**Kick-off: pedestal hydraulic rock breaker boom**

Underground mines lose shifts when oversize rock bridges the grate over an ore pass, and nobody should go near it with a bar. We will build a fixed hydraulic arm with a hammer, standing beside the grate and worked by joystick from a cab. The mine's own crew installs and maintains it. We plan 60 a year.

What it must do:

- **Place.** The mine casts a plinth of 2.8 by 4.0 m, its top 1.5 m above the grate. Everything but the cab stands on it.
- **Reach.** The tool stands upright on the grate anywhere from 4.2 to 6.4 m from the swing axis, and 60° to either side.
- **Force.** The arm presses the tool down with 117 kN. It survives 32 kN sideways at the tool's tip, when the swing stalls on a rock.
- **Speed.** Swing 6°/s, lift 3.5°/s, any further joint 3°/s.
- **Blow.** At least 4 kJ, with the 140 mm tools that mines stock.
- **Supply.** 380 V three-phase, for a 55 kW motor.
- **Shaft.** No load down the shaft over 2.5 t or 4.8 m long.
- **Surroundings.** Dust, dripping water and flying stones, two shifts a day.
- **Safety.** No part of the arm may drop if a hose bursts or the power fails.
- **Service.** The crew changes and greases the tool with the hammer still on the arm.
- **Cost.** Works cost under €95,000, complete.

Our shop does heavy fabrication, machining, grinding, honing, sheet work and painting. Outside firms supply castings, forgings, mouldings, extrusions, heat treatment, plating, hydraulics and electronics.

The designer's answer:

## What the grate asks of the arm

An upright tool must change its radius by 2.2 m at one height, so lift alone won't do. The arm needs swing, lift, a second reaching motion and tilt.

I take the main load case with the tool on the grate 3.65 m from the swing axis, 3.08 m ahead of the boom's foot pin. That is nearer than asked, because a stalled swing pushes the tip hardest close in. The tip then lies 4.0 m from the boom's own axis. A stalled swing twists the boom with 32 kN × 4.0 m = 128 kN m. That twist, more than the hammer's weight, shapes the boom and knee.

## Choosing the layout

| Question | Taken | Loses | Why |
|---|---|---|---|
| Reaching | Boom of 3900 between pins and a pinned dipper | Telescopic boom | 2.2 m of slide would run in rock dust, with 128 kN m of twist on its pads |
| Swing | Post on two kingpins, two cylinders | Slewing ring, gearbox, brake | Full circle is paid for; 120° is asked |
| Boom and dipper | Rolled hollow sections | Four-plate boxes | Four seams of 3.5 m on each boom |
| Tilt | Cylinder straight to a horn | Rocker links | More pins and bushes; the horn already gives 72° |
| Power unit | Tank above motor | Side by side | The 680 wide tank would take the 3.5 m layout past the 4.0 m plinth |

The hollow sections, direct cylinders and missing slewing ring are there for the cost aim.

## A boom meant to survive a stalled swing

The boom is 300 × 260 × 14. Its wall encloses about 69,900 mm², so the twist gives 128e6 / (2 × 69,900 × 14) = 65 MPa of shear. With 94 kN m of sideways bending at its outer end, that combines to 137 MPa.

At the knee the closed tube becomes an open fork. Each side gets a 25 cheek, a second 25 plate outside and a 20 doubler inside. A 20 end plate brings the twist into the tube.

## Four axes on 240 bar

Cylinders act directly; their levers are the gearing. Lift and knee have 150 bores and push with 17,671 mm² × 24 MPa = 424 kN. Swing and tilt have 125 bores. The needs below rest on estimated masses.

| Axis, worst place | Gives, kN m | Needs, kN m |
|---|---|---|
| Swing, 60° out | 61 (123 ahead) | 9, on a plinth 2° out of level |
| Lift, lowest, arm stretched | 424 × 0.568 = 241 | 217 |
| Knee, raising the stretched dipper | 196 × 0.481 = 94 | 81 |
| Tilt, raising the hammer | 174 × 0.487 = 85 | 2 t weigh 20 kN; 20 × 1.2 m = 24 |

The knee's rod is settled by buckling. Taken alone over the full 3885 between pins, a 110 rod buckles at 987 kN, 2.3 times the thrust. A 100 rod gives 1.6, and I want 2 on so cautious a sum. The lift gets the same rod, so the two cylinders share eyes, glands, pistons and port blocks. Most of that sharing ends when the lift gets the larger bore it needs to press down.

Lift, knee and tilt carry holding valves in blocks welded to their barrels, so no hose lies between valve and load. Their spools open the hoses to the tank in neutral. With a closed spool alone, a burst tilt hose would let the hammer swing down. At worst the hammer pulls on the tilt cylinder with 24 / 0.487 = 49 kN, or 68 bar, and the tilt's valves open at 280.

The tilt is also stopped early. With a stroke of 940, folding the dipper in and tilting the hammer in by more than about 70° would run the tool into the post. So a shorter barrel ends the stroke at 735, or 50° of tilt; upright work from 4.2 to 6.4 m needs 45°. With the dipper fully folded that alone is not enough, as the weak spots show.

## Joints that live in dust

Foot, knee and wrist turn on 100 pins in case-hardened, greased bushes with lip seals. At the foot, the stalled swing puts 130 kN m / 0.254 m = 512 kN on each bush, or 56 MPa. That is more than I would give bronze under shock. Cylinder eyes have spherical bearings, so a twisted fork doesn't bend a rod.

## The hammer

Three ground steel blocks are clamped by four M36 through bolts and float on rubber buffers in a welded box. Oil lifts the piston 110 mm against nitrogen; gas and oil then drive it down. I estimate 4.4 to 5.3 kJ at about 320 blows a minute. Hatches in the box reach the tool's cross pins and the grease nipples.

## Oil, hoses and current

At full speed lift and knee take 60 and 49 L/min. The bought load-sensing pump gives the arm 110 L/min; at 240 bar that is 44 kW. The hammer takes 150 L/min at 195 bar with line losses, or 49 kW.

Steel pipes run along boom and dipper, with hoses across the joints. From the valve bank, eight hoses arch over the upper kingpin, with an estimated 130 mm or more to spare at the worst pose, still to be tested. Swivel nuts let the crew change a hose without twisting it. Either stop button drops the motor and the valves' 24 V supply. Two joysticks in the cab, which isn't modelled, steer the valves through a board under the hood.

## Sixty a year: materials and processes

| Pieces | Material | Process | What it asks of the shape |
|---|---|---|---|
| Boom and dipper tubes | S355 | Sawn hollow section | Square ends; joints go on outside |
| Cheeks, lugs, ribs, webs | S355 | Thermally cut plate, welded | Flat outlines; pin bores finished after welding |
| Drum | S355 | Laser cut, rolled | Straight flanks, one radius |
| Hood, tank | S235 | Laser cut, folded | Constant sections |
| Pins | 42CrMo4 | Turned, hardened, ground | One diameter, a slot for the keeper |
| Bushes | 16MnCr5 | Turned, case-hardened, ground | Flange and sleeve in one |
| Barrels; rods | S355; C45 | Honed after welding; ground, chromed | Lead-ins for the seals |
| Rod eyes | Cast steel | Sand cast | Draft; 300 a year carry the patterns |
| Hammer blocks | 42CrMo4 | Sawn, ground, bored | Straight drillings, plugged |

Motor, pump, valves, cooler, cabinet, bearings, seals and the tool are bought.

## Building it at the grate

1. Bolt the base to the cast-in sole plate with ten M36 bolts, then pin in the swing cylinders.
2. Slide the post between the base's jaws, drop in the kingpins and pin the swing cylinders' rods to the post.
3. Pin on boom, lift cylinder, dipper, knee cylinder, bracket and tilt cylinder, in that order.
4. Bolt on the hammer with twelve M24 bolts.
5. Fit valve bank, hoses and hood, and connect the power unit.

Each of these pins is held by a keeper with two bolts and greased through one end.

## Check against the brief

| Target | Verdict |
|---|---|
| Plinth 2.8 × 4.0 m | Met: about 2.4 × 3.5 m |
| 4.2 to 6.4 m, ±60° | Met: 3.4 to 6.6 m with the tool upright, ±70°. The knee's stop named under the weak spots will trim the near end to about 3.65 m, which is still nearer than asked |
| 117 kN down | **Missed**: about 98 kN at 3.65 m, and less further out. The cylinder gives 196 × 0.904 / 3.08 = 58 kN, the arm's weight about 40. The thick rod costs pulling area. Before release the lift needs a larger bore, sized for 117 kN from 4.2 to 6.4 m, and its speed and all that its greater thrust loads, from its pins and lugs through boom and post to the anchor bolts, checked again |
| 32 kN sideways | To be tested; 137 MPa in the boom by hand, against a yield strength of 355. Straight ahead the swing can push a little harder: 123 / 3.65 = 34 kN. At that force the knee's open fork, pressing down at the same time, and fatigue have still to be worked out |
| Speeds | To be tested; the flow covers lift and knee together with the present bores, but not with the larger one that the lift needs |
| 4 kJ, 140 mm tool | Energy to be tested; tool diameter met, at 140. Its length, 115 head and two flats have still to be compared with the tools that mines stock |
| Dust, water, stones, two shifts | To be tested; the main joints have lip seals and the valves lie under a hood, but the cylinders' eyes rely on grease alone |
| 380 V, 55 kW | To be tested; hammering needs a pump at least 89 % efficient, which its maker has to confirm at 195 bar. If it falls short, the hammer must run on less oil, with fewer blows |
| 4.8 m, 2.5 t a load | Length met: the boom is 4.16 m. Mass to be weighed: the hammer, the heaviest, is about 2 t of an estimated 8.7 t |
| Nothing drops | Met: holding valves on the barrels lock boom, dipper and hammer. They open at 280 bar; the heaviest load, the lift's, makes 240 × 217 / 241 = 216. Only the knee's pushing side, which carries the dipper when it is folded in, opens at 210; that load makes at most about 81 / 0.35 = 231 kN, or 131 bar |
| Tool changed and greased in place | Met, through the hatches: 60 for the 50 cross pins, 35 for their 25 lock pins, 40 for each nipple |
| €95,000 | Not costed. Served by sawn sections, direct cylinders and shared cylinder parts, though a larger lift bore will leave fewer of these |

Weak spots, of which I accept only the swing's:

- The lift has only a tenth in hand when lowest and stretched, on estimated masses and without friction. Its larger bore must give more.
- The swing has half its torque left at 60°.
- The inner corner of the knee doubler is the worst notch. Its weld must be ground, and its fatigue life worked out before release.
- With the dipper folded in by more than about 146°, tilting the hammer in to its stop runs the hammer's box into the post at some lifts. Fully folded, the box would pass 0.95 m from the foot pin, and the post reaches 1.11 m. Before release the knee needs a stop at about 142°, where the box passes at 1.39 m and clears the post by 0.28 m at any lift; upright work from 4.2 to 6.4 m needs only 129°. Where this stop sits and what carries its load has still to be worked out.

None of the changes needed before release is in the model yet: it still has the 150 lift bore, and it lacks the knee's stop and the grinding of the doubler's weld.

design.py (build123d, millimetres) builds the pieces and their assembly, and ends with product, the parts list, where each made piece names the folder of its shop programs. Its other words: bodies: what moves as one, the first standing still; joins: how the copies of a body hold; joints: a tree, each at 0 in the pose drawn; loops: pins that close a linkage; cables: drawn only; order: each copy with the way it comes from, and how far; show: about six seconds of the product at work; stands: false if it is held, hung or bolted down; mounted: what a wall, door or bench holds; digs: goes into the ground; yearly: how many are made in a year; spec: the ratings, loads, sizes and flows of such a product; drives: what moves each axis; tools: tool points with their payload. Part 1 of 6:

FILE: design.py
"""Pedestal rock breaker boom: swing post, boom, dipper and tilt bracket, with a boxed hydraulic hammer and its power unit."""

from collections import defaultdict, namedtuple
from contextlib import contextmanager
from math import asin, atan2, cos, degrees, hypot, pi, radians, sin, tan

from build123d import *


# The tool stands on the floor. The mine casts the plinth, which is not drawn; heights count from its top, on the swing axis.
# On each link of the arm X runs outward, Y up or to its back, and Z across, away from the viewer.
# On the base and the power unit X runs to the rear and Z up.
# An outline is a row of corners (x, y), rounded corners (x, y, radius), and ends that wrap around a pin.
Around = namedtuple("Around", "x y r")

# ---------------------------------------------------------------- axes
SWING, SWING_RANGE = 15, (-70, 70)
LIFT, LIFT_RANGE = 39.2, (-20, 60)  # boom above level
KNEE, KNEE_RANGE = -141, (-147, -23)  # dipper against boom
TILT, TILT_RANGE = 11, (-50, 22)  # hammer against dipper

FOOT_PIN, LIFT_BASE_PIN = (570, 1140), (1135, 405)  # on the post
KNEE_PIN, LIFT_ROD_PIN, CROWD_BASE_PIN = (3900, 0), (3320, -260), (820, 325)  # on the boom
WRIST_PIN, TAIL_PIN, TILT_BASE_PIN = (2445, 350), (-875, 110), (460, 560)  # on the dipper
HORN_PIN = (-255, 565)  # on the bracket
EAR_PIN, ANCHOR_PIN, SWING_RAM_Z = (70, 265), (1340, 230), 500  # swing cylinders, on post and base: 103 kN m ahead, 35 at full swing
ORIGIN = (0, 0)

# ---------------------------------------------------------------- pins and bushes
PIN_D, PIN_PLAY = 100, 0.2
RAM_PIN_D, RAM_PIN_PLAY = 80, 0.2
PIN_HEAD, PIN_TAIL, PIN_LEAD = 22, 4, 3  # standing out at each end, and the lead-in
KEEPER_L, KEEPER_W, KEEPER_T, KEEPER_PITCH, KEEPER_BITE = 120, 44, 12, 76, 10
KEEPER_SLOT, KEEPER_BOLT = 12.5, (16, 30)
GREASE_THREAD, GREASE_CROSS_D, GREASE_STEP = (16, 1.5), 6, (12, 140)  # DIN 3404 nipple; beyond 140 the drilling narrows
PLATE, LUG_T = 25, 40  # doublers, cheeks and bosses; cylinder lugs
BOSS_D = {PIN_D: 200, RAM_PIN_D: 170}
BUSH_D, BUSH_PRESS, BUSH_FLANGE_D, BUSH_FLANGE = 120, 0.09, 160, 5.2  # hardened steel, greased, for up to 100 MPa
HUB_BUSH_L, POST_BUSH_L = 100, 42
LIP_SEAL_D, LIP_SEAL_W, SHIM_T, END_FLOAT = 112, 7, 1.5, 0.3  # shims are picked to suit each welded fork
GAP = BUSH_FLANGE + SHIM_T + END_FLOAT  # between a hub and its fork
HUB_D, SLEEVE_D, FIT_PLAY = 170, 130, 0.2
HUB_SEAT = HUB_D + FIT_PLAY  # bored
SLEEVE_LUG_Z, SLEEVE_SEAT = 55, SLEEVE_D + FIT_PLAY  # lugs inside a wide fork carry its sleeves close to the cylinder's eye
BALL_OD, BALL_RING_W, BALL_D, BALL_W, BALL_COLLAR = 120, 45, 105, 80, 88  # ISO 12240-1 series W
BALL_SEAT = BALL_OD - 0.05  # P7
CIRCLIP_GROOVE, CIRCLIP_T, CIRCLIP_W, CIRCLIP_GAP = (124, 4.15), 4, 9.7, 30  # DIN 472, one on each side of the outer ring
CLEVIS = BALL_W / 2 + 1  # half the gap between two lugs
LIFTING_EYE_W, LIFTING_EYE_H, LIFTING_EYE_R, LIFTING_HOLE = 110, 55, 42, 44
KEEPER_WAY = dict(foot=270, knee=180, wrist=180, king=0, lift_base=150, lift_rod=90, crowd_base=225, tail=20, tilt_base=190, horn=-30, ear=-20, anchor=180)

# ---------------------------------------------------------------- plates
EDGE_BREAK = 0.4  # cut edges that a hand meets are ground off before painting, or tumbled; drawn only on the base's large plates
FLOOR_BREAK = 1  # on sole plate and base plate, where boots and slings scrape

# ---------------------------------------------------------------- base
SOLE_T, SOLE_MARGIN, SOLE_WINDOW = 40, 150, 1330
BASE_T, BASE_MARGIN, BASE_WINDOW = 25, 100, 440
NOSE_X, NOSE_HALF, NOSE_T = 230, 430, 30
DRUM_X, DRUM_R, DRUM_T = 1040, 715, 12  # the plates inside are ground to suit its roll, with a root gap of up to 1.6; drawn touching
BASE_FLOOR, BASE_TOP, TOP_T = SOLE_T + BASE_T, 995, 12
SLOT_Z, SLOT_H, SLOT_RUN = 530, 260, 70  # the slot for the swing rods, and its straight run in each flank
NOSE_H = SLOT_Z - SLOT_H / 2 - BASE_FLOOR
JAW_T, JAW_R, JAW_HALF, POST_PLATE_T = 60, 150, 250, 90
JAW_PAIR = 2 * JAW_T + POST_PLATE_T + 2 * GAP
KING_Z = (BASE_FLOOR + JAW_PAIR / 2, BASE_TOP - JAW_PAIR / 2)  # the middle of each pair of jaws
BULKHEAD_X, BULKHEAD_T, BULKHEAD_WAY, RIB_Y, RIB_T, RIB_H = 1480, 15, (640, 120), 90, 15, 300
BASE_WEB_X, BASE_WEB_T = 535, 25  # behind the slot a web on each side carries the upper jaws' side pull down to the floor
RAM_WAY, RAM_WAY_Z = (840, 300), 550  # between the webs: the swing cylinders pass it with their elbows on
SHELF_T = 12  # behind the bulkhead, in line with each anchor lug
ANCHOR_BOLT, ANCHOR_HOLE, ANCHOR_R, ANCHOR_ANGLES = (36, 70), 39, 765, (20, 60, 100)
FRONT_ANCHORS = ((165, 350), (425, 560))
HOSE_WAYS, HOSE_WAY_W = {(1075, -215): 730, (1170, 215): 540}, 200  # places and lengths in the top plate
FLANK_BOSS_AT, FLANK_BOSS_D, FLANK_BOSS_HOLE = (135, 830), 190, 36  # along the flank, and high
BASE_EYE_AT, DATA_PLATE_AT = (380, 455), (440, 935)
DECK_GREASE_AT = (560, -380)
HOOD_HALF, HOOD_T, HOOD_BEND = 340, 2.5, 40  # 36 kg, for two to lift
HOOD_FRONT, HOOD_PEAK, HOOD_REAR, HOOD_H, HOOD_CHAMFER, HOOD_GAP = 835, 650, 1650, 520, 100, 190
HOOD_FOOT_L, HOOD_FOOT_W, HOOD_FOOT_T, HOOD_FOOT_X, HOOD_BOLT_PITCH = 620, 45, 6, 1180, 540

# ---------------------------------------------------------------- swing post
POST_HALF, POST_CHEEK_T, POST_WALL_T = 185, 40, 30
POST_REAR, POST_FRONT, POST_CHEEK_FRONT, POST_NOSE = 420, 740, 875, 1030
POST_FLOOR, POST_DECK = KING_Z[0] + POST_PLATE_T / 2, KING_Z[1] - POST_PLATE_T / 2
POST_WINDOW_L, POST_WINDOW_W = 180, 190  # in the plates inside the box
POST_OUTER = POST_HALF + POST_CHEEK_T
POST_FOOT = [Around(0, 0, JAW_R), (POST_REAR - 60, -POST_OUTER - 10, 150), (930, -POST_OUTER - 10, 60), (POST_NOSE, -120, 40),
             (POST_NOSE, 120, 40), (930, POST_OUTER + 10, 60), (POST_REAR - 60, POST_OUTER + 10, 150)]
POST_HEAD = [Around(0, 0, JAW_R), (POST_REAR, -POST_HALF), (POST_FRONT, -POST_HALF), (POST_FRONT, POST_HALF), (POST_REAR, POST_HALF)]
POST_CHEEK = [(POST_REAR, POST_FLOOR), (POST_CHEEK_FRONT, POST_FLOOR), (POST_CHEEK_FRONT, 930, 80), (690, 1270, 90), (560, 1315, 70), (POST_REAR, 1190, 90)]
CHEEK_PAD, CHEEK_PAD_Z = [(POST_REAR + 10, 0), (760, 0), (740, 60, 20), (POST_REAR + 50, 70, 40)], 790
LUG_R = 90
LIFT_LUG = [(POST_FRONT, POST_FLOOR), (POST_NOSE, POST_FLOOR), Around(*LIFT_BASE_PIN, LUG_R), (900, 500, 80), (830, 700, 30), (POST_FRONT, 700)]
EAR_CROTCH, EAR_ROOT = 230, POST_OUTER - 15  # one plate carries both ears, across the whole post
SWING_EAR = [Around(*EAR_PIN, LUG_R), (EAR_CROTCH, 0, 120), Around(EAR_PIN[0], -EAR_PIN[1], LUG_R), (POST_REAR, -EAR_ROOT), (POST_REAR, EAR_ROOT)]
ANCHOR_LUG = [Around(0, 0, LUG_R), (BULKHEAD_X - ANCHOR_PIN[0], -115), (BULKHEAD_X - ANCHOR_PIN[0], 115)]

# ---------------------------------------------------------------- boom
ARM_W, TUBE_R = 300, 30  # boom and dipper are equally wide
ARM_HALF = ARM_W / 2
ARM_OUTER = ARM_HALF + PLATE
BOOM_H, BOOM_WALL, BOOM_SPAN = 260, 14, (120, 3665)
BOOM_EDGE, END_T, END_INSET, VENT_D = BOOM_H / 2, 10, 6, 12
BOOM_END_T = 20  # it brings the fork's twist into the tube
FOOT_DOUBLER = [Around(0, 0, 125), (1160, -125, 150), Around(1345, 0, 35), (1160, 125, 150)]
FOOT_SLOTS, SLOT_L, SLOT_W = ((655, 10), (1005, 10)), 260, 90  # slot welds
KNEE_CHEEK = [Around(2885, 0, 30), (3060, -BOOM_EDGE, 150), (3215, -BOOM_EDGE, 15), Around(*LIFT_ROD_PIN, 108), (3625, -135, 60),
              Around(*KNEE_PIN, BOOM_EDGE), (3060, BOOM_EDGE, 150)]
KNEE_DOUBLER_SPAN, KNEE_DOUBLER_H = (BOOM_SPAN[1] + BOOM_END_T, KNEE_PIN[0] - 45), 240  # carries the tube's sides on inside the fork, against raking
KNEE_DOUBLER_T, KNEE_DOUBLER_CLEAR = 20, HUB_D + 20
KNEE_PLATE_R, KNEE_OUTER = BOOM_EDGE - 10, ARM_OUTER + PLATE  # a second plate on each cheek, for the 130 kN m of twist when the swing stalls on a rock
KNEE_PLATE = [Around(3130, 50, 30), (3530, -KNEE_PLATE_R, 150), Around(*KNEE_PIN, KNEE_PLATE_R), (3260, KNEE_PLATE_R, 150)]
LIFT_ROD_LUG = [(3225, -BOOM_EDGE), Around(*LIFT_ROD_PIN, 98), (3600, -BOOM_EDGE)]
CROWD_PAD_SPAN, CROWD_PAD_T = (330, 1020), 40  # a bridge that carries the lugs' load to the tube's sides
CROWD_DECK = BOOM_EDGE + CROWD_PAD_T
CROWD_LUG = [(400, CROWD_DECK), (950, CROWD_DECK), Around(*CROWD_BASE_PIN, 95), (400, CROWD_DECK + 15)]
BOOM_EYES = ((1050, 125), (3170, BOOM_EDGE))

# ---------------------------------------------------------------- dipper
DIPPER_H, DIPPER_WALL, DIPPER_Y, DIPPER_SPAN = 280, 12, 300, (-620, 2280)
DIPPER_BELLY, DIPPER_BACK = DIPPER_Y - DIPPER_H / 2, DIPPER_Y + DIPPER_H / 2
TAIL_DOUBLER = [Around(*TAIL_PIN, 95), (-650, DIPPER_BELLY - 5, 80), (470, DIPPER_BELLY - 5, 150), Around(690, DIPPER_Y, 40),
                (520, DIPPER_BACK + 5, 150), (-650, DIPPER_BACK + 5, 100)]
TAIL_SLOTS, TAIL_SLOT_L = ((-470, DIPPER_Y), (-55, DIPPER_Y), (360, DIPPER_Y)), 320
TAIL_LUG_R, TAIL_LUG_TOP, TAIL_COVER_T, TAIL_COVER_SHORT = 85, (DIPPER_SPAN[0] - END_T, DIPPER_BACK - 20), 8, 45  # the cover closes the tail's back, on its lugs
TAIL_LUG = [Around(*TAIL_PIN, TAIL_LUG_R), (TAIL_LUG_TOP[0], DIPPER_BELLY + 10), TAIL_LUG_TOP]
KNEE_LUG_T, KNEE_LUG_Z = 35, 90
KNEE_LUG = [(-430, DIPPER_BELLY), (-300, 100, 300), Around(0, 0, 125), (330, 110, 300), (540, DIPPER_BELLY)]
KNEE_WEBS, KNEE_WEB_L, WEB_T = ((-185, 68, -42), (195, 72, 36)), 235, 12  # middle and slope; they close the knee lugs
TILT_LUG = [(-170, DIPPER_BACK), (740, DIPPER_BACK), (740, DIPPER_BACK + 10), (555, 480, 40), Around(*TILT_BASE_PIN, LUG_R), (-170, DIPPER_BACK + 15)]
WRIST_CHEEK = [Around(1680, DIPPER_Y, 35), (1900, 150, 200), (2090, 140, 300), Around(*WRIST_PIN, 110), (2250, DIPPER_BACK - 5, 300), (1850, DIPPER_BACK - 5, 150)]
DIPPER_EYES = ((-260, DIPPER_BACK + 5), (1965, DIPPER_BACK - 5))
GREASE_BLOCK_X, GREASE_BLOCK, GREASE_SCREW_PITCH, GREASE_OUTLET = 1440, (120, 50, 30), 96, (72, 14, 10)

# ---------------------------------------------------------------- tilt bracket
FLANGE_X, BRACKET_T, FLANGE_T = 205, 25, 35  # where bracket and housing meet
FLANGE_Y, FLANGE_L, FLANGE_W = 212, 660, 580
FLANGE_BOLT, FLANGE_HOLE, FLANGE_PITCH, SIDE_ROW, END_ROW = (24, 100), 26, 200, 255, 70
BRACKET_X, BRACKET_Z, BRACKET_SIDE_T = FLANGE_X - BRACKET_T, 110, 30
BRACKET_SIDE = [(BRACKET_X, -75), (BRACKET_X, 520), (-25, 520, 40), (-95, 250, 200), Around(0, 0, 108), (100, -70, 60)]
BRACKET_FRONT_Y, BRACKET_FRONT_T, BRACKET_FRONT_H = 450, 20, 190
HORN = [(BRACKET_X, 150), (BRACKET_X, BRACKET_FRONT_Y), (-15, BRACKET_FRONT_Y), (-15, 500, 20), Around(*HORN_PIN, LUG_R), (-85, 240, 60), (-60, 150)]
GUSSET_T, BRACKET_GUSSETS, HUB_GUSSET_Y = 20, (215, 415), 15
BRACKET_GUSSET, HUB_GUSSET = (170, 130), (55, 130)  # long, high

# ---------------------------------------------------------------- hammer housing
TOOL_Y, BOX_HALF, BOX_T = 255, 180, 20  # the tool's axis, and half the room inside the box
LINER_T = 25  # the fitter planes the liners to suit each welded box, to 0.5 of play; they are drawn touching
LINER_TAB, LINER_TAB_PLAY, FRONT_TABS, REAR_TABS = 100, 0.6, (420, 1040, 1700), (1340, 1700)  # the liners interlock at their edges, so that none leans in
BOX_TOP, BOX_END, BOX_FOOT_T = FLANGE_X + FLANGE_T, 1850, 60
BOX_FRONT, BOX_REAR, BOX_BELLY = TOOL_Y + BOX_HALF + BOX_T, TOOL_Y - BOX_HALF - BOX_T, -100
GUARD_FROM, GUARD_TO, GUARD_T, GUARD_BEND = 1215, 1375, 15, 50
HOUSING_SIDE = [(BOX_TOP, BOX_BELLY), (550, BOX_BELLY - 4, 40), (600, BOX_BELLY + 8, 40), (GUARD_FROM, BOX_BELLY - 8, 80), (GUARD_TO, BOX_REAR - 10, 80),
                (1700, BOX_REAR - 10, 100), (BOX_END, 5), (BOX_END, BOX_FRONT + 12), (540, BOX_FRONT + 12, 400), (BOX_TOP, 530)]
BOX_FOOT_Y, BOX_FOOT_L, BOX_FOOT_W, TOOL_HOLE = 232, 490, 440, 170
WEAR_PLATE_FROM, WEAR_PLATE_W = 1500, 330  # on the front, where the hammer rakes
HOUSING_RIBS, HOUSING_RIB_H = {"short": (230, 400), "long": (-20, 570)}, 80  # where, and how long
BACK_PLATE_L, GAS_HATCH_D, ADJUSTER_SLOT, ADJUSTER_SLOT_Z, LOCK_HOLE = 340, 70, (130, 38), 235, 35
TOOL_PIN_HATCH, GREASE_HATCH = 60, 40  # in front and back, so that the tool is changed and greased from outside
NAME_PLATE_AT, NAME_PLATE = (725, 215), (80, 170, 2)
PAD_T, UPPER_PADS, LOWER_PADS, PAD_SQUEEZE, BACK_PAD_L = 25, 4, 2, 6, 240  # buffers

# ---------------------------------------------------------------- hammer body, all of it
# Z runs down the tool's axis from each piece's upper face, Y to the front, X toward the viewer.
# Oil at up to 160 bar bears always on the piston's lower shoulder (60 kN), and lifts it against 6.3 L of nitrogen charged to 16 bar. Near the top its land
# uncovers the pilot, the spool rises and lets oil onto the larger upper shoulder. At the blow its waist vents the pilot, and the spool drops.
# At the pilot the gas pushes with 41 kN cold and 48 kN at 70 C, so that the spool trips from 130 bar cold and 150 hot, with 10 bar in the return.
# 150 L/min give about 320 blows a minute of 4.4 to 5.3 kJ. A blow that misses the tool runs the land into the lower retainer's pocket, whose oil brakes it.
# The blocks' ends are ground. Each retainer's flange is ground to stand proud of its seat: the through bolts clamp it first, and then close block on block.
# The blocks' bores end in cones of 118 degrees; the retainers and the thrust ring are turned to bear on these with a whole face
BODY_W, BODY_BACK, BODY_R = 310, 50, 12  # back head and cylinder reach further to the rear
BODY_TOP = FLANGE_X + UPPER_PADS * PAD_T - PAD_SQUEEZE
CYLINDER_TOP, CYLINDER_L, FRONT_HEAD_L = 600, 600, 600
BACK_HEAD_L, FRONT_HEAD_TOP = CYLINDER_TOP - BODY_TOP, CYLINDER_TOP + CYLINDER_L
TIE_D, TIE_PITCH, TIE_AT, TIE_HOLE, TIE_IN, TIE_OUT, TIE_THREAD, TIE_POCKET = 36, 4, 115, 38, 54, 40, 80, 72
LAND_D, UPPER_STEM, LOWER_STEM, HAMMER_PLAY = 156, 135, 140, 0.1
STRIKER_TOP, STRIKER_L, BLOW_STROKE = 510, 880, 110
STRIKER_LANDS, STRIKER_WAIST, STRIKER_RINGS = (360, 580), (405, 460), (375, 390, 510, 530, 550)
STRIKER_NOSE, STRIKER_TAPER, STRIKER_LEAD = (115, 15), 25, (129, 8)  # its nose enters the thrust ring; both ends lead into their seals
RETAINER_D, RETAINER_L, RETAINER_STEP = 180, 120, (188, 48)  # diameter and end, from its outer face
RETAINER_FLANGE_L, RETAINER_NIP, RETAINER_FLANGES = 30, 0.03, {UPPER_STEM: (216, 198), LOWER_STEM: (204, 170)}  # outside, and where its cone ends
RETAINER_RING_AT, DRAIN_RING_AT, GAS_RING_AT, SEAT_STEP, SEAT_LEAD = (82, 88), (36, 42), (15, 21), 42, 2  # its O-rings; the seat's wide part is its drain gallery
GAS_SEAL_AT, STEM_SEAL_AT, BUFFER_SEAL_AT = (6, 18), (24, 36), (43, 51)
RELIEF_AT, RELIEF_H, RELIEF_HOLE = (56, 64), 3, 6  # oil that passes along a stem drains to the tank from here, ahead of the seals
CUSHION_L, CUSHION_PLAY, CHAMBER_D = 25, 0.2, 168
UPPER_CHAMBER, LOWER_CHAMBER, GAS_CHAMBER, GAS_CHAMBER_D = 250, 125, 225, 196  # depths from the faces
BODY_EYES, BODY_EYE, STRIKER_EYE = ((-122, -15), (122, -15)), ((24, 3), 40), ((16, 2), 28)  # for DIN 580 eye bolts, over the centre of the 1.2 t body and in the piston
BODY_LEAD = 8  # the front head's lower edges lead it in between the liners
VALVE_Y, GALLERY_X, GALLERY_D, PASSAGE_D, PILOT_D, CROSS_DEPTH = -155, 64, 31, 18.5, 12.5, 175
SUPPLY_D, PILOT_GALLERY_STEP, RELIEF_X, RELIEF_DEPTH = 32, 235, 72, 150
SPOOL_TOP_D, SPOOL_COLLAR_D, SPOOL_D, SPOOL_WAIST_D, SPOOL_BORE = 64, 68, 60, 48, 38
SPOOL_SPAN, SPOOL_COLLAR, SPOOL_GROOVE, SPOOL_STROKE, VALVE_PLAY = (56, 264), (110, 128), (188, 234), 42, 0.05  # its last land spans the port: tank shuts as pressure opens
HOLDING_HOLE_D, HOLDING_HOLE_Z, PILOT_ROOM = 3.5, 150, 8  # once the spool has lifted by 10, this hole feeds its pilot and carries it home
PLUG_D, PLUG_L, PLUG_RING_AT = 76, SPOOL_COLLAR[0] - SPOOL_STROKE, (0, 6)  # its face stops the spool's collar
VENT_Z, PILOT_Z, TANK_Z, UPPER_Z, OUTLET_Z, INLET_Z, DRAIN_Z, SENSE_Z, SUPPLY_Z = 75, 132, 198, 234, 260, 312, 323, (362, 387), 493
STROKE_ADJUSTER_Z, NEEDLE_L, GAS_VALVE_Z = 270, 85, 210
PLUGS = {GALLERY_D: (33, 2), PILOT_D: (14, 1.5)}  # DIN 906 plug for each drilling
VALVE_PORT, VALVE_COLLAR = (20, 1.5), (26, 3)  # ISO 9974: gas valves and adjusters seal on a ground or turned face, with the ring in their collars
PLUG_DEPTH = 12
TOOL_D, TOOL_L, TOOL_HEAD, TOOL_POINT, TOOL_TIP, TOOL_DROP = 140, 1190, (115, 60), 270, 22, 60
TOOL_TOP = STRIKER_TOP + STRIKER_L  # at the blow; at rest, tool and piston have dropped onto their stops
RETAINER_IN = RETAINER_L - RETAINER_FLANGE_L
TOOL_END, STRIKER_DROP = TOOL_TOP + TOOL_DROP + TOOL_L, FRONT_HEAD_TOP - RETAINER_IN + CUSHION_L - STRIKER_TOP - STRIKER_LANDS[1]
IMPACT_BORE, TOOL_BUSH_D, TOOL_BUSH_L, TOOL_PLAY, THRUST_L, THRUST_BORE = 150, 180, 135, 0.5, 40, 120
THRUST_TOP, THRUST_RECESS = TOOL_TOP + TOOL_HEAD[1] - THRUST_L, (146, 15)  # the recess clears the piston on its stop
TOOL_BUSHES_AT = (THRUST_TOP + THRUST_L, FRONT_HEAD_TOP + FRONT_HEAD_L - TOOL_BUSH_L)
TOOL_PIN_D, TOOL_PIN_L, TOOL_PIN_X, TOOL_PIN_AT, LOCK_PIN_D, LOCK_PIN_L, LOCK_PIN_Y = 50, 188, 80, 1620, 25, 200, 107
BUSH_PIN_AT, BUSH_PIN_PLAY = (95, 30), 0.4  # a lock pin lies in a slot across each bush: beside the axis, and under the bush's top
BUSH_GROOVE, BUSH_FEED_D, CONE_NIPPLE = (60, 70), 8, (10, 1)  # each bush has a nipple of its own, DIN 71412
TOOL_GREASE_AT = [x + sum(BUSH_GROOVE) / 2 for x in TOOL_BUSHES_AT]
ACCU_D, ACCU_ROOM, ACCU_FLOOR_D, ACCU_DEPTH, ACCU_LIP_R, ACCU_DISH_R = 230, 142, 110, 48, 6, 20  # two dishes of 0.6 L, charged to 60 bar
OIL_FLOOR, GAS_FLOOR, ACCU_SPIGOT, BEAD_ROOM = 12, 18, 8, (158, 170, 10)  # the bead lies round the body's lip: inside, outside, deep
ACCU_BOLT_R, ACCU_BOLTS, ACCU_SCREW, ACCU_RING_BORE = 98, 6, (16, 150), 38
SHELL_SCREW, SHELL_TAP = (16, 110), 27  # six more keep the shells shut, on the hammer or off it: 76 kN each at 200 bar
DIAPHRAGM_T, DIAPHRAGM_SQUEEZE, BEAD_H = 4, 0.8, 6
ACCU_LIP, ACCU_LAP = OIL_FLOOR + ACCU_DEPTH, BEAD_ROOM[2] + ACCU_SPIGOT
ACCU_BODY_H, ACCU_COVER_H = ACCU_LIP - ACCU_LAP, GAS_FLOOR + ACCU_DEPTH + DIAPHRAGM_T - DIAPHRAGM_SQUEEZE + ACCU_LAP

# ---------------------------------------------------------------- cylinders
# X runs from the base pin to the rod's pin.
# Head ring, port blocks and stay are welded onto a thick tube. Tube and ring are then bored and honed through as one, so that gland and piston run in line,
# and the cap is welded in last. Each port block stands 25 or more from the girth seams. Weld bevels and beads are left out
Bore = namedtuple("Bore", "name outside wall bore rod head bolt_r screws block block_w block_l offset")  # wall: before boring; offset: of the oil way into the barrel
LARGE, SMALL = Bore("Large", 177.8, 16, 150, 110, 205, 89, 12, 64, 90, 52, -26), Bore("Small", 150, 15, 125, 80, 175, 75, 8, 32, 60, 45, 0)
Ram = namedtuple("Ram", "name size head closed stroke cap_port pipe_port elbow cushion", defaults=(0,))  # ports: degrees around the barrel; elbow: where the hose leaves; cushion: what it adds to the piston
LIFT_RAM = Ram("Lift", LARGE, 1880, 2545, 1180, 180, 60, 180)
CROWD_RAM = Ram("Crowd", LARGE, 2165, 2310, 1575, 0, 80, 90)
HELD = SMALL._replace(block=LARGE.block, block_w=LARGE.block_w, block_l=LARGE.block_l, offset=LARGE.offset)  # a small cylinder whose port blocks have room for holding valves
TILT_RAM = Ram("Tilt", HELD, 1175, 1550, 735, -90, 90, 90)
SWING_RAM = Ram("Swing", SMALL, 975, 1116, 515, 40, 140, 100, 20)  # the one that closes is the swing's stop; the other keeps clear of its gland
EYE_R, EYE_T, CAP_EYE_L, CAP_EYE_W = 85, 65, 120, 116
ROD_EYE_L, ROD_EYE_NECK, ROD_EYE_ROOT, ROD_EYE_DRAFT, ROD_EYE_EDGE = 125, (62, 110), (108, 56), 2, 4  # its neck swells from an oval root to the rod's size
ROD_LEAD = 4  # leads the rod into its seals; at 45 degrees
CAP_T, CAP_SPIGOT, SOFT_END = 15, 30, 150  # the rod stays soft where its eye is welded on
BARREL_FROM = CAP_EYE_L + CAP_T
GLAND_BOSS, GLAND_FLANGE, GLAND_SPIGOT, GLAND_L, GLAND_PLAY, ROD_PLAY = 15, 40, 125, 185, 0.1, 0.2  # from its outer face
GLAND_NOSE_D = {LARGE: 134, SMALL: 101}  # stop tube or piston lands on its end, and the head port's oil passes around it
HEAD_RING_L, HEAD_RING_LAP, HEAD_RING_PLAY, GLAND_SCREW = 75, 25, 0.8, (12, 45)  # 43 kN a screw at 280 bar
SEAL_LEAD, SEAL_LEAD_ANGLE = 8, 15  # ISO 3601-2: the barrel's mouth and both ends of the ring's bore open 2 wider than the free seals; their edges are stoned round
BARREL_SHORT = GLAND_FLANGE + HEAD_RING_L - HEAD_RING_LAP  # the barrel ends this far behind the gland's face
PISTON_L, PISTON_RELIEF, PISTON_SEAT, PISTON_POCKET, PISTON_PLAY, PISTON_BOLT = 90, 30, 15, (58, 38), 0.3, (36, 90)
WIPER_AT, ROD_SEALS_AT = (5, 13), ((30, 42), (55, 67))  # grooves in the gland
STATIC_SEAL_AT, BACK_UP_T = (108.5, 116), 1.5  # the back-up ring lies on the O-ring's dry side
GUIDES_AT, PISTON_SEAL_AT, ROD_RING_AT = ((33, 48), (70, 85)), (53, 65), (79, 85)  # grooves in the piston
PISTON_WAIST = 16  # this much thinner than the bore, where it stands under the cap's port
# A swing piston has a collar ahead of its waist. Once the collar's ring has passed the cap's port, the oil leaves by an orifice from the bolt's pocket to the waist, and brakes the arm.
CUSHION_RING_AT, CUSHION_COLLAR, ORIFICE_AT = 16, 26, 38  # from the collar's face
CUSHION_RING, CUSHION_GROOVE, CUSHION_RING_GAP = (115, 4), (114.4, 4.1), 0.5  # inner diameter, width
COLLAR_BORE, ORIFICE_D, ORIFICE_MOUTH = 70, 1.2, (6, 20)
WIPER_H, ROD_SEAL_H, PISTON_SEAL_H, GUIDE_H, CORD, CORD_GROOVE = 5, 7.5, 8, 1.5, 5, 4
WIPER_MOUTH = 6  # ISO 6195 A: in front of the wiper the bore opens by this, for its lip and the dirt
CAP_PORT_X, HEAD_PORT_BACK, OIL_D = 186, 167, 16
# In the port blocks of lift, crowd and tilt a holding valve lies between hose and barrel. Pressure tapped from the other block's hose opens it.
# Overloaded, it opens by itself into its hose, which the centred spool leaves open to the tank. The lift's are set to 280 bar, 1.3 times its heaviest load;
# the crowd's to 280 on the rod's side, which holds the stretched dipper up, and to 210 on the cap's side, so that the dipper yields in raking; the tilt's to 280 on both sides.
HOLDING_VALVE_H, HOLDING_VALVE_IN, PILOT_AT, TAPPING_AT = 23, 62, (23, 23), (0, 31)  # across, and above the barrel
CAVITY_THREAD, CAVITY_CORE, CAVITY_LANDS = (20, 1.5), 25, ((17.5, 52), (16, 77))  # reamed lands part pilot from hose, and hose from barrel: diameter, depth
CAVITY_SEAL_AT, VALVE_WAY_D, PILOT_WAY_D = (28, 35), 14, 5
PILOT_PORT, PILOT_PORT_DEPTH, PILOT_LINE_D = (10, 1), 8, 8
STAY_X, STAY_W, STAY_T, RAM_PIPE_FROM = 420, 60, 15, 340
BAND_X, BAND_W, BAND_T, BAND_GAP, BAND_BEND = 605, 40, 8, 4, 12  # a band on the lift barrel, to which its pilot lines are tied
BAND_EAR, BAND_BOLT_R, BAND_BOLT = 130, 115, (10, 35)
STOP_TUBE, SET_SCREW, SET_SCREW_AT = (LARGE.rod + 25, LARGE.rod + 1), (10, 12), 40

# ---------------------------------------------------------------- pipes, fittings, valves
PORT, BIG_PORT, PORT_DEPTH = (27, 2), (33, 2), 16  # ISO 6149-1, sealed in a cone; ISO 9974-1, sealed on a flat face
PORT_SEATS, SPOT_DEPTH = {10: (20, 11.1, 1.6, 12), 20: (32, 21.8, 2.4, 15), 27: (40, 29.4, 3.1, 15)}, 1  # ISO 6149-1: spot face; the cone's mouth, depth and angle
PIPE_D, PIPE_WALL, PIPE_IN, HOSE_D, BIG_HOSE_D, SUCTION_D, GREASE_LINE_D = 30, 3, 20, 28, 38, 64, 8
# A hose ends in a swivel nut, on an adaptor with a 24 degree cone (ISO 8434-1: 20S, 30S and 6S), so that it is changed without twisting.
Hose = namedtuple("Hose", "d bore stud stud_l flats union union_l nut ferrule ferrule_l tail_l")
HOSE, BIG_HOSE = Hose(HOSE_D, 16, PORT, PORT_DEPTH, 32, (30, 2), 16, 36, 38, 60, 85), Hose(BIG_HOSE_D, 23, BIG_PORT, PORT_DEPTH, 46, (42, 2), 20, 50, 48, 60, 85)
PILOT_HOSE = Hose(PILOT_LINE_D, 4, PILOT_PORT, PILOT_PORT_DEPTH, 14, (14, 1.5), 12, 17, 12, 20, 35)
STUD_HEX, NUT_BACK, NUT_GAP, UNION_CONE, UNION_NUT = 10, 10, 3, (7, 4, 7), 50  # the cone's mouth and foot over the bore, and its depth; a pipe's nut, size 30S
ELBOW_NECK, ELBOW_OUT, STUD_ELBOW_UP, STUD_ELBOW_OUT = 20, 105, 32, 25
PIPE_PITCH = 74
BOOM_PIPE_Y, BOOM_PIPE_SPAN, BOOM_CLAMPS = 145, (300, 3790), (450, 2080, 3705)
DIPPER_PIPE_Y, DIPPER_PIPE_SPAN, DIPPER_CLAMPS = 285, (565, 1550), (640, 1720)
STOP_VALVE_L, SPOUT_L, SPOUT_BEND, SPOUT_R, SPOUT_END = 140, 95, 35, 70, 65
STAND_W, STAND_T, STAND_DROP, STAND_PAD_H = 40, 12, 48, 40
CLAMP_W, CLAMP_L, CLAMP_PITCH, CLAMP_BOLT = 30, 59, 40, (6, 50)  # DIN 3015-1, group 4
CLAMP_HALF, CLAMP_GAP = 21, 0.6  # the halves bear on the pipe, not on each other
BOOM_PIPE_Z, DIPPER_PIPE_Z = (face + STAND_T + CLAMP_HALF for face in (KNEE_OUTER, ARM_OUTER))  # the pipes beside boom and dipper
BANK_AT, BANK_L, BANK_W, BANK_H, BANK_FOOT, BANK_BOLTS = (720, 180), 160, 140, 490, (250, 180, 15), (210, 140)
SENSING_Z, SENSING_D, DRAIN_D, NIPPLE_L = 210, 14, 20, 25  # the pump's load-sensing and case drain lines
DECK_BOLT = 12  # for the valve bank and the hood
BANK_ROWS, BANK_PITCH, BANK_COLUMN = 4, 62, 34  # rows of ports, from the top
BANK_TOP_ROW, SUPPLY_ROWS, COIL_D, COIL_L = 455, (70, 140), 45, 70
JUNCTION_AT, JUNCTION, JUNCTION_WALL = (1530, 130), (200, 260, 90), 3
LEAD_D, LEAD_PITCH, LEAD_Z, CONTROL_D, CONTROL_Y, TERMINAL_X = 6, 20, 21, 12, (-55, 55), 74
BOARD, BOARD_PITCH, BOARD_POST = (150, 200, 1.6), (110, 60), 10

# ---------------------------------------------------------------- power unit
UNIT_AT, UNIT_L, UNIT_W, UNIT_H = (20, 2180), 1750, 800, 1350
FRAME, FRAME_WALL, FRAME_R, FRAME_CAP_T, SHELF_Z = 100, 4, 10, 6, 810
RAFTER, RAFTER_SLOPE, RAFTER_IN, RAFTER_GAP, APEX = 80, 37, 40, 190, (560, 320, 12)
# IEC 250M B35, with its terminal box on the side that the frame leaves open: it stands 525 high, and passes an opening of 580.
BED, MOTOR_X, MOTOR_FEET, MOTOR_AXIS, MOTOR_BOLT = (480, 700, 30), 615, (349, 406), 250, (20, 55)
MOTOR_D, MOTOR_L, MOTOR_FOOT_T, MOTOR_SHAFT, MOTOR_FRONT = 490, 790, 30, (65, 140), MOTOR_FEET[0] / 2 + 168  # from the middle of its feet to its shaft's shoulder
MOTOR_FLANGE_D, MOTOR_FLANGE_T, MOTOR_BOLT_R, MOTOR_HOLES, MOTOR_SPIGOT = 550, 22, 250, (18.5, 8), (450, 5)  # IEC 60072 FF500
TERMINAL_BOX, TERMINAL_BOX_OUT = (220, 240), 370
BELL_L, BELL_T, PUMP_L, PUMP_W, PUMP_SHAFT, PUMP_BOLTS, COUPLING = 240, 20, 280, 190, (45, 75), 162, (150, 200)
BELL_FLANGE_T, BELL_BOLT, COUPLING_PRESS, PUMP_NIPPLES_AT = 26, (16, 45), 0.04, 85
MOTOR_KEY, PUMP_KEY, MOTOR_JOURNAL, PUMP_JOURNAL = (18, 4), (14, 3.5), 600, 200  # DIN 6885 keys: wide, proud; shafts inside their units
TANK_X, TANK_L, TANK_W, TANK_H, TANK_T, TANK_BEND = 130, 1490, 680, 400, 4, 12
TANK_LID_T, CLEANING_X, CLEANING_HOLE, CLEANING_COVER_D, CLEANING_BOLT_R = 8, (300, 1250), 240, 320, 140
GASKET_T, GASKET_SQUEEZE = 3, 0.5
FILTER_AT, BREATHER_AT, SWITCH_AT, SUCTION_AT, DRAIN_AT = (745, -210), (560, -210), (620, 210), (1280, 0), (1000, 0)
TANK_BOSS_D, TANK_BOSS_T, TANK_PORT, BAFFLE_X, BAFFLE_H = 90, 20, (60, 2), 1060, 300
BAFFLE_WAY, BAFFLE_WAY_Y = (160, 80), 220  # openings at the floor: the oil stands as high at the level switch as at the suction
TANK_PLUG_AT, SIGHT_GLASS_AT = (1400, -200), (1250, 320)  # in the floor; along the far side, and high
CABINET, CABINET_Z, COOLER = (280, 840, 940), 340, (150, 600, 600)
MAINS_D, CABINET_GLANDS = 34, dict(earth=-300, control=-220, level=-150, fan=-80, motor=60, mains=220)
HANGER_Z, HANGER_T, SMALL_BOLT = (315, 1305), 6, (8, 16)  # cabinet and cooler hang on the frame's posts
EARTH_WASHER = (15, 8.4, 0.8)  # DIN 6798 A, pressed flat
TAPPED_PAD, EARTH_D, LUG_PALM, FRAME_EARTH_AT, BASE_EARTH_AT = (40, 40, 12), 10, 2, (160, 50), (690, 672)


# ================================================================ drawing aids
Turned = namedtuple("Turned", "outside inside grooves inner_grooves", defaults=((), (), ()))  # rows of (diameter, z) or, rounded, (diameter, z, radius); grooves (diameter, from, to)
Drilling = namedtuple("Drilling", "at along d depth thread lead seated", defaults=(None, 0, False))  # thread: (diameter, pitch, depth); seated: for an O-ring
POINT = tan(radians(31))  # the depth of a drill's point for each mm of its radius
UPRIGHT = (Align.CENTER, Align.CENTER, Align.MIN)
BOTH = (-1, 1)


def polar(r, angle, about=ORIGIN):
    return about[0] + r * cos(radians(angle)), about[1] + r * sin(radians(angle))


def heading(a, b):
    return degrees(atan2(b[1] - a[1], b[0] - a[0]))


def apart(a, b):
    return hypot(b[0] - a[0], b[1] - a[1])


def corners(length, width, about=ORIGIN):
    return [(about[0] + i * length / 2, about[1] + j * width / 2) for i in BOTH for j in BOTH]


def circle_of(r, count, first=0):
    return [polar(r, first + k * 360 / count) for k in range(count)]


def outline(nodes):
    """The sketch inside a row of corners and wrapped ends."""
    if sum(a[0] * b[1] - b[0] * a[1] for a, b in zip(nodes, nodes[1:] + nodes[:1])) < 0:
        nodes = nodes[::-1]
    wraps = [n.r if isinstance(n, Around) else 0 for n in nodes]
    ways = [heading(a, b) - degrees(asin((rb - ra) / apart(a, b))) for a, b, ra, rb in zip(nodes, nodes[1:] + nodes[:1], wraps, wraps[1:] + wraps[:1])]
    bends = []
    for node, wrap, arrive, leave in zip(nodes, wraps, ways[-1:] + ways, ways):
        turn = (leave - arrive) % 360 if wrap else (leave - arrive + 180) % 360 - 180
        r, side = node[2] if len(node) > 2 else 0, 90 if turn > 0 else -90
        centre = node[:2] if wrap else polar(r / cos(radians(turn / 2)), arrive + turn / 2 + side, node)
        bends.append([polar(r, arrive + f * turn - side, centre) for f in (0, 0.5, 1)])
    with BuildSketch() as sketch:
        with BuildLine():
            for bend, following in zip(bends, bends[1:] + bends[:1]):
                if apart(bend[0], bend[2]) > 0.01:
                    ThreePointArc(*bend)
                Line(bend[2], following[0])
        make_face()
    return sketch.sketch


def folds(line, radius):
    """The straights of a folded plate's inner face and the angles between them; it folds to the left."""
    ways = [heading(a, b) for a, b in zip(line, line[1:])]
    angles = [(b - a) % 360 for a, b in zip(ways, ways[1:])]
    lost = [0, *(radius * tan(radians(a / 2)) for a in angles), 0]
    return [apart(a, b) - p - q for a, b, p, q in zip(line, line[1:], lost, lost[1:])], angles


def folded(line, radius, t):
    """The section of a plate of thickness t that is folded around a line of corners."""
    ways = [heading(a, b) for a, b in zip(line, line[1:])]
    turns = [0, *folds(line, radius)[1], 0]
    outer = [polar(t / cos(radians(turn / 2)), way + turn / 2 - 90, p) for p, way, turn in zip(line, ways[:1] + ways, turns)]
    return outline([outer[0], *((*p, radius + t) for p in outer[1:-1]), outer[-1], line[-1], *((*p, radius) for p in line[-2:0:-1]), line[0]])


def oblong(length, width, r=0, about=ORIGIN):
    with BuildSketch() as sketch:
        with Locations(about):
            RectangleRounded(length, width, r) if r else Rectangle(length, width)
    return sketch.sketch


def ring(outside, inside=0):
    with BuildSketch() as sketch:
        Circle(outside / 2)
        if inside:
            Circle(inside / 2, mode=Mode.SUBTRACT)
    return sketch.sketch


def hexagon(across_flats):
    with BuildSketch() as sketch:
        RegularPolygon(across_flats / 2, 6, major_radius=False)
    return sketch.sketch


def box_section(width, height, wall, r):
    with BuildSketch() as sketch:
        RectangleRounded(width, height, r)
        RectangleRounded(width - 2 * wall, height - 2 * wall, r - wall, mode=Mode.SUBTRACT)
    return sketch.sketch


def slots(length, width, *spots):
    with BuildSketch() as sketch:
        with Locations(*spots):
            SlotOverall(length, width)
    return sketch.sketch


def half_section(outside, inside=()):
    """Half the section of a round piece, in the plane XZ."""
    inside = inside or [(0, outside[0][1]), (0, outside[-1][1])]
    nodes = [(d / 2, *rest) for d, *rest in [*outside, *inside[::-1]]]
    with BuildSketch(Plane.XZ) as sketch:
        add(outline(nodes)) if any(len(node) > 2 for node in nodes) else Polygon(*nodes, align=None)
    return sketch.sketch


def steps(*lengths, lead=1):
    """The outside of a round piece from its steps (diameter, from, to), with a lead-in on each corner that stands out."""
    sizes, row = [0, *(s[0] for s in lengths), 0], []
    for (d, z0, z1), before, after in zip(lengths, sizes, sizes[2:]):
        row += [(d - 2 * lead, z0), (d, z0 + lead)] if d - before > 2 * lead else [(d, z0)]
        row += [(d, z1 - lead), (d - 2 * lead, z1)] if d - after > 2 * lead else [(d, z1)]
    return row


def bores(*lengths, lead=1):
    """The inside of a round piece from its steps, with a lead-in at each mouth."""
    row = [p for d, z0, z1 in lengths for p in ((d, z0), (d, z1))]
    (first, z0), (last, z1) = row[0], row[-1]
    return ([(first + 2 * lead, z0), (first, z0 + lead)] if first else row[:1]) + row[1:-1] + ([(last, z1 - lead), (last + 2 * lead, z1)] if last else row[-1:])

def turn(shape):
    """Feature: revolves a turned shape and cuts its grooves."""
    revolve(half_section(shape.outside, shape.inside), Axis.Z)
    beyond = max(d for d, *_ in shape.outside) + 2
    for d, z0, z1 in shape.grooves:
        extrude(Plane.XY.offset(z0) * ring(beyond, d), z1 - z0, mode=Mode.SUBTRACT)
    for d, z0, z1 in shape.inner_grooves:
        extrude(Plane.XY.offset(z0) * ring(d), z1 - z0, mode=Mode.SUBTRACT)


def holes(d, *spots):
    """Feature: holes right through, along Z."""
    with Locations(*spots):
        Hole(d / 2)


def port_seat(d):
    """The spot face and the O-ring's cone of a port with this thread."""
    spot, mouth, deep, angle = PORT_SEATS[d]
    foot = mouth - 2 * deep * tan(radians(angle))
    return [(spot, -SPOT_DEPTH), (spot, 0), (mouth, 0), (foot, deep), (d, deep + (foot - d) / 2)]


def drill(*drillings):
    """Feature: drilled holes with their points; a thread is plain, at its major diameter."""
    for at, along, d, depth, thread, lead, seated in drillings:
        mouth = port_seat(thread[0]) if seated else [(thread[0], 0)] if thread else [(d + 2 * lead, 0), (d, lead)] if lead else [(d, 0)]
        tap = [(thread[0], thread[2]), (d, thread[2])] if thread else []
        section = half_section([*mouth, *tap, (d, depth)], [(0, mouth[0][1]), (0, depth + d / 2 * POINT)])
        revolve(Plane(at, z_dir=along).location * section, Axis(at, along), mode=Mode.SUBTRACT)


def tapped(at, along, thread, depth, drilled=None):
    d, pitch = thread
    return Drilling(at, along, d - pitch, drilled or depth + 3 * pitch, (d, pitch, depth))


def seated(at, along, thread, depth, drilled):
    """A port in a face, tapped from the floor of its spot face."""
    return tapped(tuple(Vector(at) + Vector(along) * SPOT_DEPTH), along, thread, depth, drilled)._replace(seated=True)


def keeper_reach(pin):
    """From a pin's axis to its keeper's bolts."""
    return pin / 2 - KEEPER_BITE + KEEPER_W / 2


def keeper_holes(at, pin, way):
    return [polar(side * KEEPER_PITCH / 2, way + 90, polar(keeper_reach(pin), way, at)) for side in BOTH]


def pin_seat(at, pin, way):
    """Feature: a pin's bore, with the two tapped holes of its keeper."""
    holes(pin, at)
    holes(KEEPER_BOLT[0], *keeper_holes(at, pin, way))


# ================================================================ pins, bushes and what keeps them
PINS = {  # diameter, play, the width of the fork, and how far into it the grease comes out
    "Foot pin": (PIN_D, PIN_PLAY, 2 * (POST_OUTER + PLATE), POST_OUTER + PLATE),
    "Arm pin": (PIN_D, PIN_PLAY, 2 * (ARM_OUTER + PLATE), ARM_OUTER + PLATE),
    "Knee pin": (PIN_D, PIN_PLAY, 2 * (KNEE_OUTER + PLATE), KNEE_OUTER + PLATE),
    "Kingpin": (PIN_D, PIN_PLAY, JAW_PAIR + PLATE, JAW_PAIR / 2 + PLATE),
    "Long ram pin": (RAM_PIN_D, RAM_PIN_PLAY, 2 * (ARM_OUTER + PLATE), ARM_OUTER + PLATE),  # the lugs beside the eye keep its bending to 210 MPa
    "Short ram pin": (RAM_PIN_D, RAM_PIN_PLAY, 2 * (CLEVIS + LUG_T), CLEVIS + LUG_T),
}


def pin_shape(d, play, grip):
    return Turned(steps((d - play, -grip - PIN_TAIL, PIN_HEAD), lead=PIN_LEAD))


def pin_drillings(d, outlet):
    (narrow, step), reach = GREASE_STEP, PIN_HEAD + outlet + 5
    onward = [Drilling((0, 0, PIN_HEAD - step), (0, 0, -1), narrow, reach - step)] * (reach > step)
    return [tapped((0, 0, PIN_HEAD), (0, 0, -1), GREASE_THREAD, 12, min(reach, step)), *onward, Drilling((-d / 2, 0, -outlet), (1, 0, 0), GREASE_CROSS_D, d / 2)]


def pin(d, play, grip, outlet):
    with BuildPart() as part:
        turn(pin_shape(d, play, grip))
        extrude(oblong(2 * KEEPER_BITE, d, about=(d / 2, 0)), KEEPER_SLOT, mode=Mode.SUBTRACT)
        drill(*pin_drillings(d, outlet))
    return part.part


def make_foot_pin():
    return pin(*PINS["Foot pin"])


def make_arm_pin():
    return pin(*PINS["Arm pin"])


def make_knee_pin():
    return pin(*PINS["Knee pin"])


def make_kingpin():
    return pin(*PINS["Kingpin"])


def make_long_ram_pin():
    return pin(*PINS["Long ram pin"])


def make_short_ram_pin():
    return pin(*PINS["Short ram pin"])


def make_keeper():
    with BuildPart() as part:
        extrude(oblong(KEEPER_W - 1.5, KEEPER_L, 8), KEEPER_T)
        holes(17.5, (0, -KEEPER_PITCH / 2), (0, KEEPER_PITCH / 2))
    return part.part


def pin_boss(d):
    with BuildPart() as part:
        extrude(ring(BOSS_D[d]), PLATE)
        pin_seat(ORIGIN, d, 0)
    return part.part


def make_pin_boss():
    return pin_boss(PIN_D)


def make_ram_pin_boss():
    return pin_boss(RAM_PIN_D)


def tube(outside, inside, length):
    with BuildPart() as part:
        extrude(ring(outside, inside), length)
    return part.part


def make_foot_hub():
    return tube(HUB_D, BUSH_D, 2 * (POST_HALF - GAP))


def make_arm_hub():
    return tube(HUB_D, BUSH_D, 2 * (ARM_HALF - GAP))


def make_pin_sleeve():
    """Narrows a wide fork to the width of a cylinder's eye."""
    return tube(SLEEVE_D, RAM_PIN_D, ARM_HALF - CLEVIS)


def turned(shape, *drillings):
    with BuildPart() as part:
        turn(shape)
        drill(*drillings)
    return part.part


def bush_shape(length):
    """The post's short bushes bear on their whole length, and are greased from between them."""
    end = BUSH_FLANGE + length
    return Turned(steps((BUSH_FLANGE_D, 0, BUSH_FLANGE), (BUSH_D + BUSH_PRESS, BUSH_FLANGE, end)), bores((LIP_SEAL_D, 0, LIP_SEAL_W), (PIN_D, LIP_SEAL_W, end), lead=0.5),
                  inner_grooves=[(PIN_D + 4, end / 2, end / 2 + 6)] if length == HUB_BUSH_L else [])


def make_hub_bush():
    return turned(bush_shape(HUB_BUSH_L))


def make_post_bush():
    return turned(bush_shape(POST_BUSH_L))


def make_shim():
    return tube(BUSH_FLANGE_D, PIN_D + 1, SHIM_T)


def make_lip_seal():
    return tube(LIP_SEAL_D + 0.4, PIN_D - 1.2, LIP_SEAL_W - 0.5)


def make_ball_outer_ring():
    with BuildPart() as part:
        Cylinder(BALL_OD / 2, BALL_RING_W)
        Sphere(BALL_D / 2 + 0.05, mode=Mode.SUBTRACT)
    return part.part


def make_ball_inner_ring():
    with BuildPart() as part:
        Sphere(BALL_D / 2)
        Cylinder(BALL_COLLAR / 2, BALL_W)
        Box(BALL_OD, BALL_OD, BALL_W, mode=Mode.INTERSECT)
        holes(RAM_PIN_D, ORIGIN)
    return part.part


def make_lifting_eye():
    with BuildPart() as part:
        extrude(outline([(-LIFTING_EYE_W / 2, 0), (LIFTING_EYE_W / 2, 0), Around(0, LIFTING_EYE_H, LIFTING_EYE_R)]), PLATE)
        holes(LIFTING_HOLE, (0, LIFTING_EYE_H))
    return part.part


def slab(length, width, t, r=0):
    with BuildPart() as part:
        extrude(oblong(length, width, r), t)
    return part.part


def plate(nodes, t):
    with BuildPart() as part:
        extrude(outline(nodes), t)
    return part.part


def lug(nodes, at, keeper):
    with BuildPart() as part:
        extrude(outline(nodes), LUG_T)
        pin_seat(at, RAM_PIN_D, KEEPER_WAY[keeper])
    return part.part


def sleeve_lug(nodes, at):
    with BuildPart() as part:
        extrude(outline(nodes), PLATE)
        holes(SLEEVE_SEAT, at)
    return part.part


# ================================================================ base
NOSE_BACK = NOSE_X + NOSE_T
FLANK_CORNER, DRUM_INSIDE = (NOSE_BACK, -NOSE_HALF + 2), DRUM_R - DRUM_T  # where the near flank meets the nose
FLANK_WAY = heading(FLANK_CORNER, (DRUM_X, 0)) - degrees(asin(DRUM_R / apart(FLANK_CORNER, (DRUM_X, 0))))
FLANK_FROM = polar(DRUM_T, FLANK_WAY + 90, FLANK_CORNER)  # the same on its inner face
FLANK_L = (apart(FLANK_FROM, (DRUM_X, 0)) ** 2 - DRUM_INSIDE**2) ** 0.5
DRUM_H, DRUM_SWEEP = BASE_TOP - BASE_FLOOR, 180 - 2 * FLANK_WAY
ANCHORS = [(x, s * y) for s in BOTH for x, y in [*FRONT_ANCHORS, *(polar(ANCHOR_R, a, (DRUM_X, 0)) for a in ANCHOR_ANGLES)]]
HOOD_BOLTS = corners(HOOD_BOLT_PITCH, 2 * HOOD_HALF + HOOD_FOOT_W, (HOOD_FOOT_X, 0))
JUNCTION_BOLTS = corners(JUNCTION[0] - 60, JUNCTION[1] + 30, JUNCTION_AT)
GREASE_SCREWS = [(s * GREASE_SCREW_PITCH / 2, 0) for s in BOTH]


def base_plan(margin):
    return [Around(0, 0, JAW_R + margin - 70), (NOSE_X - 1.3 * margin, -NOSE_HALF - margin / 3, 80), Around(DRUM_X, 0, DRUM_R + margin),
            (NOSE_X - 1.3 * margin, NOSE_HALF + margin / 3, 80)]


def make_sole_plate():
    with BuildPart() as part:
        extrude(outline(base_plan(SOLE_MARGIN)), SOLE_T)
        holes(SOLE_WINDOW, (DRUM_X, 0))
        holes(ANCHOR_BOLT[0], *ANCHORS)
        chamfer(part.edges().filter_by(Plane.XY), FLOOR_BREAK)
    return part.part


def make_base_plate():
    with BuildPart() as part:
        extrude(outline(base_plan(BASE_MARGIN)), BASE_T)
        holes(ANCHOR_HOLE, *ANCHORS)
        holes(PIN_D + 10, ORIGIN)
        extrude(slots(2 * BASE_WINDOW - 180, BASE_WINDOW - 60, *[(DRUM_X - 120, s * (RIB_Y + BASE_WINDOW / 2 + 10)) for s in BOTH]), BASE_T, mode=Mode.SUBTRACT)
        chamfer(part.edges().filter_by(Plane.XY), FLOOR_BREAK)
    return part.part


def flank(side):
    """The outer face of a flank: X runs along it from the nose."""
    x, y = FLANK_CORNER
    along, out = polar(1, FLANK_WAY), polar(1, FLANK_WAY - 90)
    return Plane((x, -side * y, 0), x_dir=(along[0], -side * along[1], 0), z_dir=(out[0], -side * out[1], 0))


def make_drum():
    near = [FLANK_FROM, FLANK_CORNER]
    with BuildPart() as part:
        with BuildSketch():
            with BuildLine():
                for start, r in zip(near, (DRUM_INSIDE, DRUM_R)):
                    end = polar(FLANK_L, FLANK_WAY, start)
                    Line(start, end)
                    ThreePointArc(end, (DRUM_X + r, 0), (end[0], -end[1]))
                    Line((end[0], -end[1]), (start[0], -start[1]))
                Line(*near)
                Line(*[(x, -y) for x, y in near])
            make_face()
        extrude(amount=DRUM_H)
        chamfer(part.edges().group_by(Axis.Z)[-1], EDGE_BREAK)
        for side in BOTH:
            slot = slots(2 * SLOT_RUN + SLOT_H, SLOT_H, (0, -side * (SLOT_Z - BASE_FLOOR)))
            extrude(flank(side) * slot, DRUM_T + 1, both=True, mode=Mode.SUBTRACT)
    return part.part
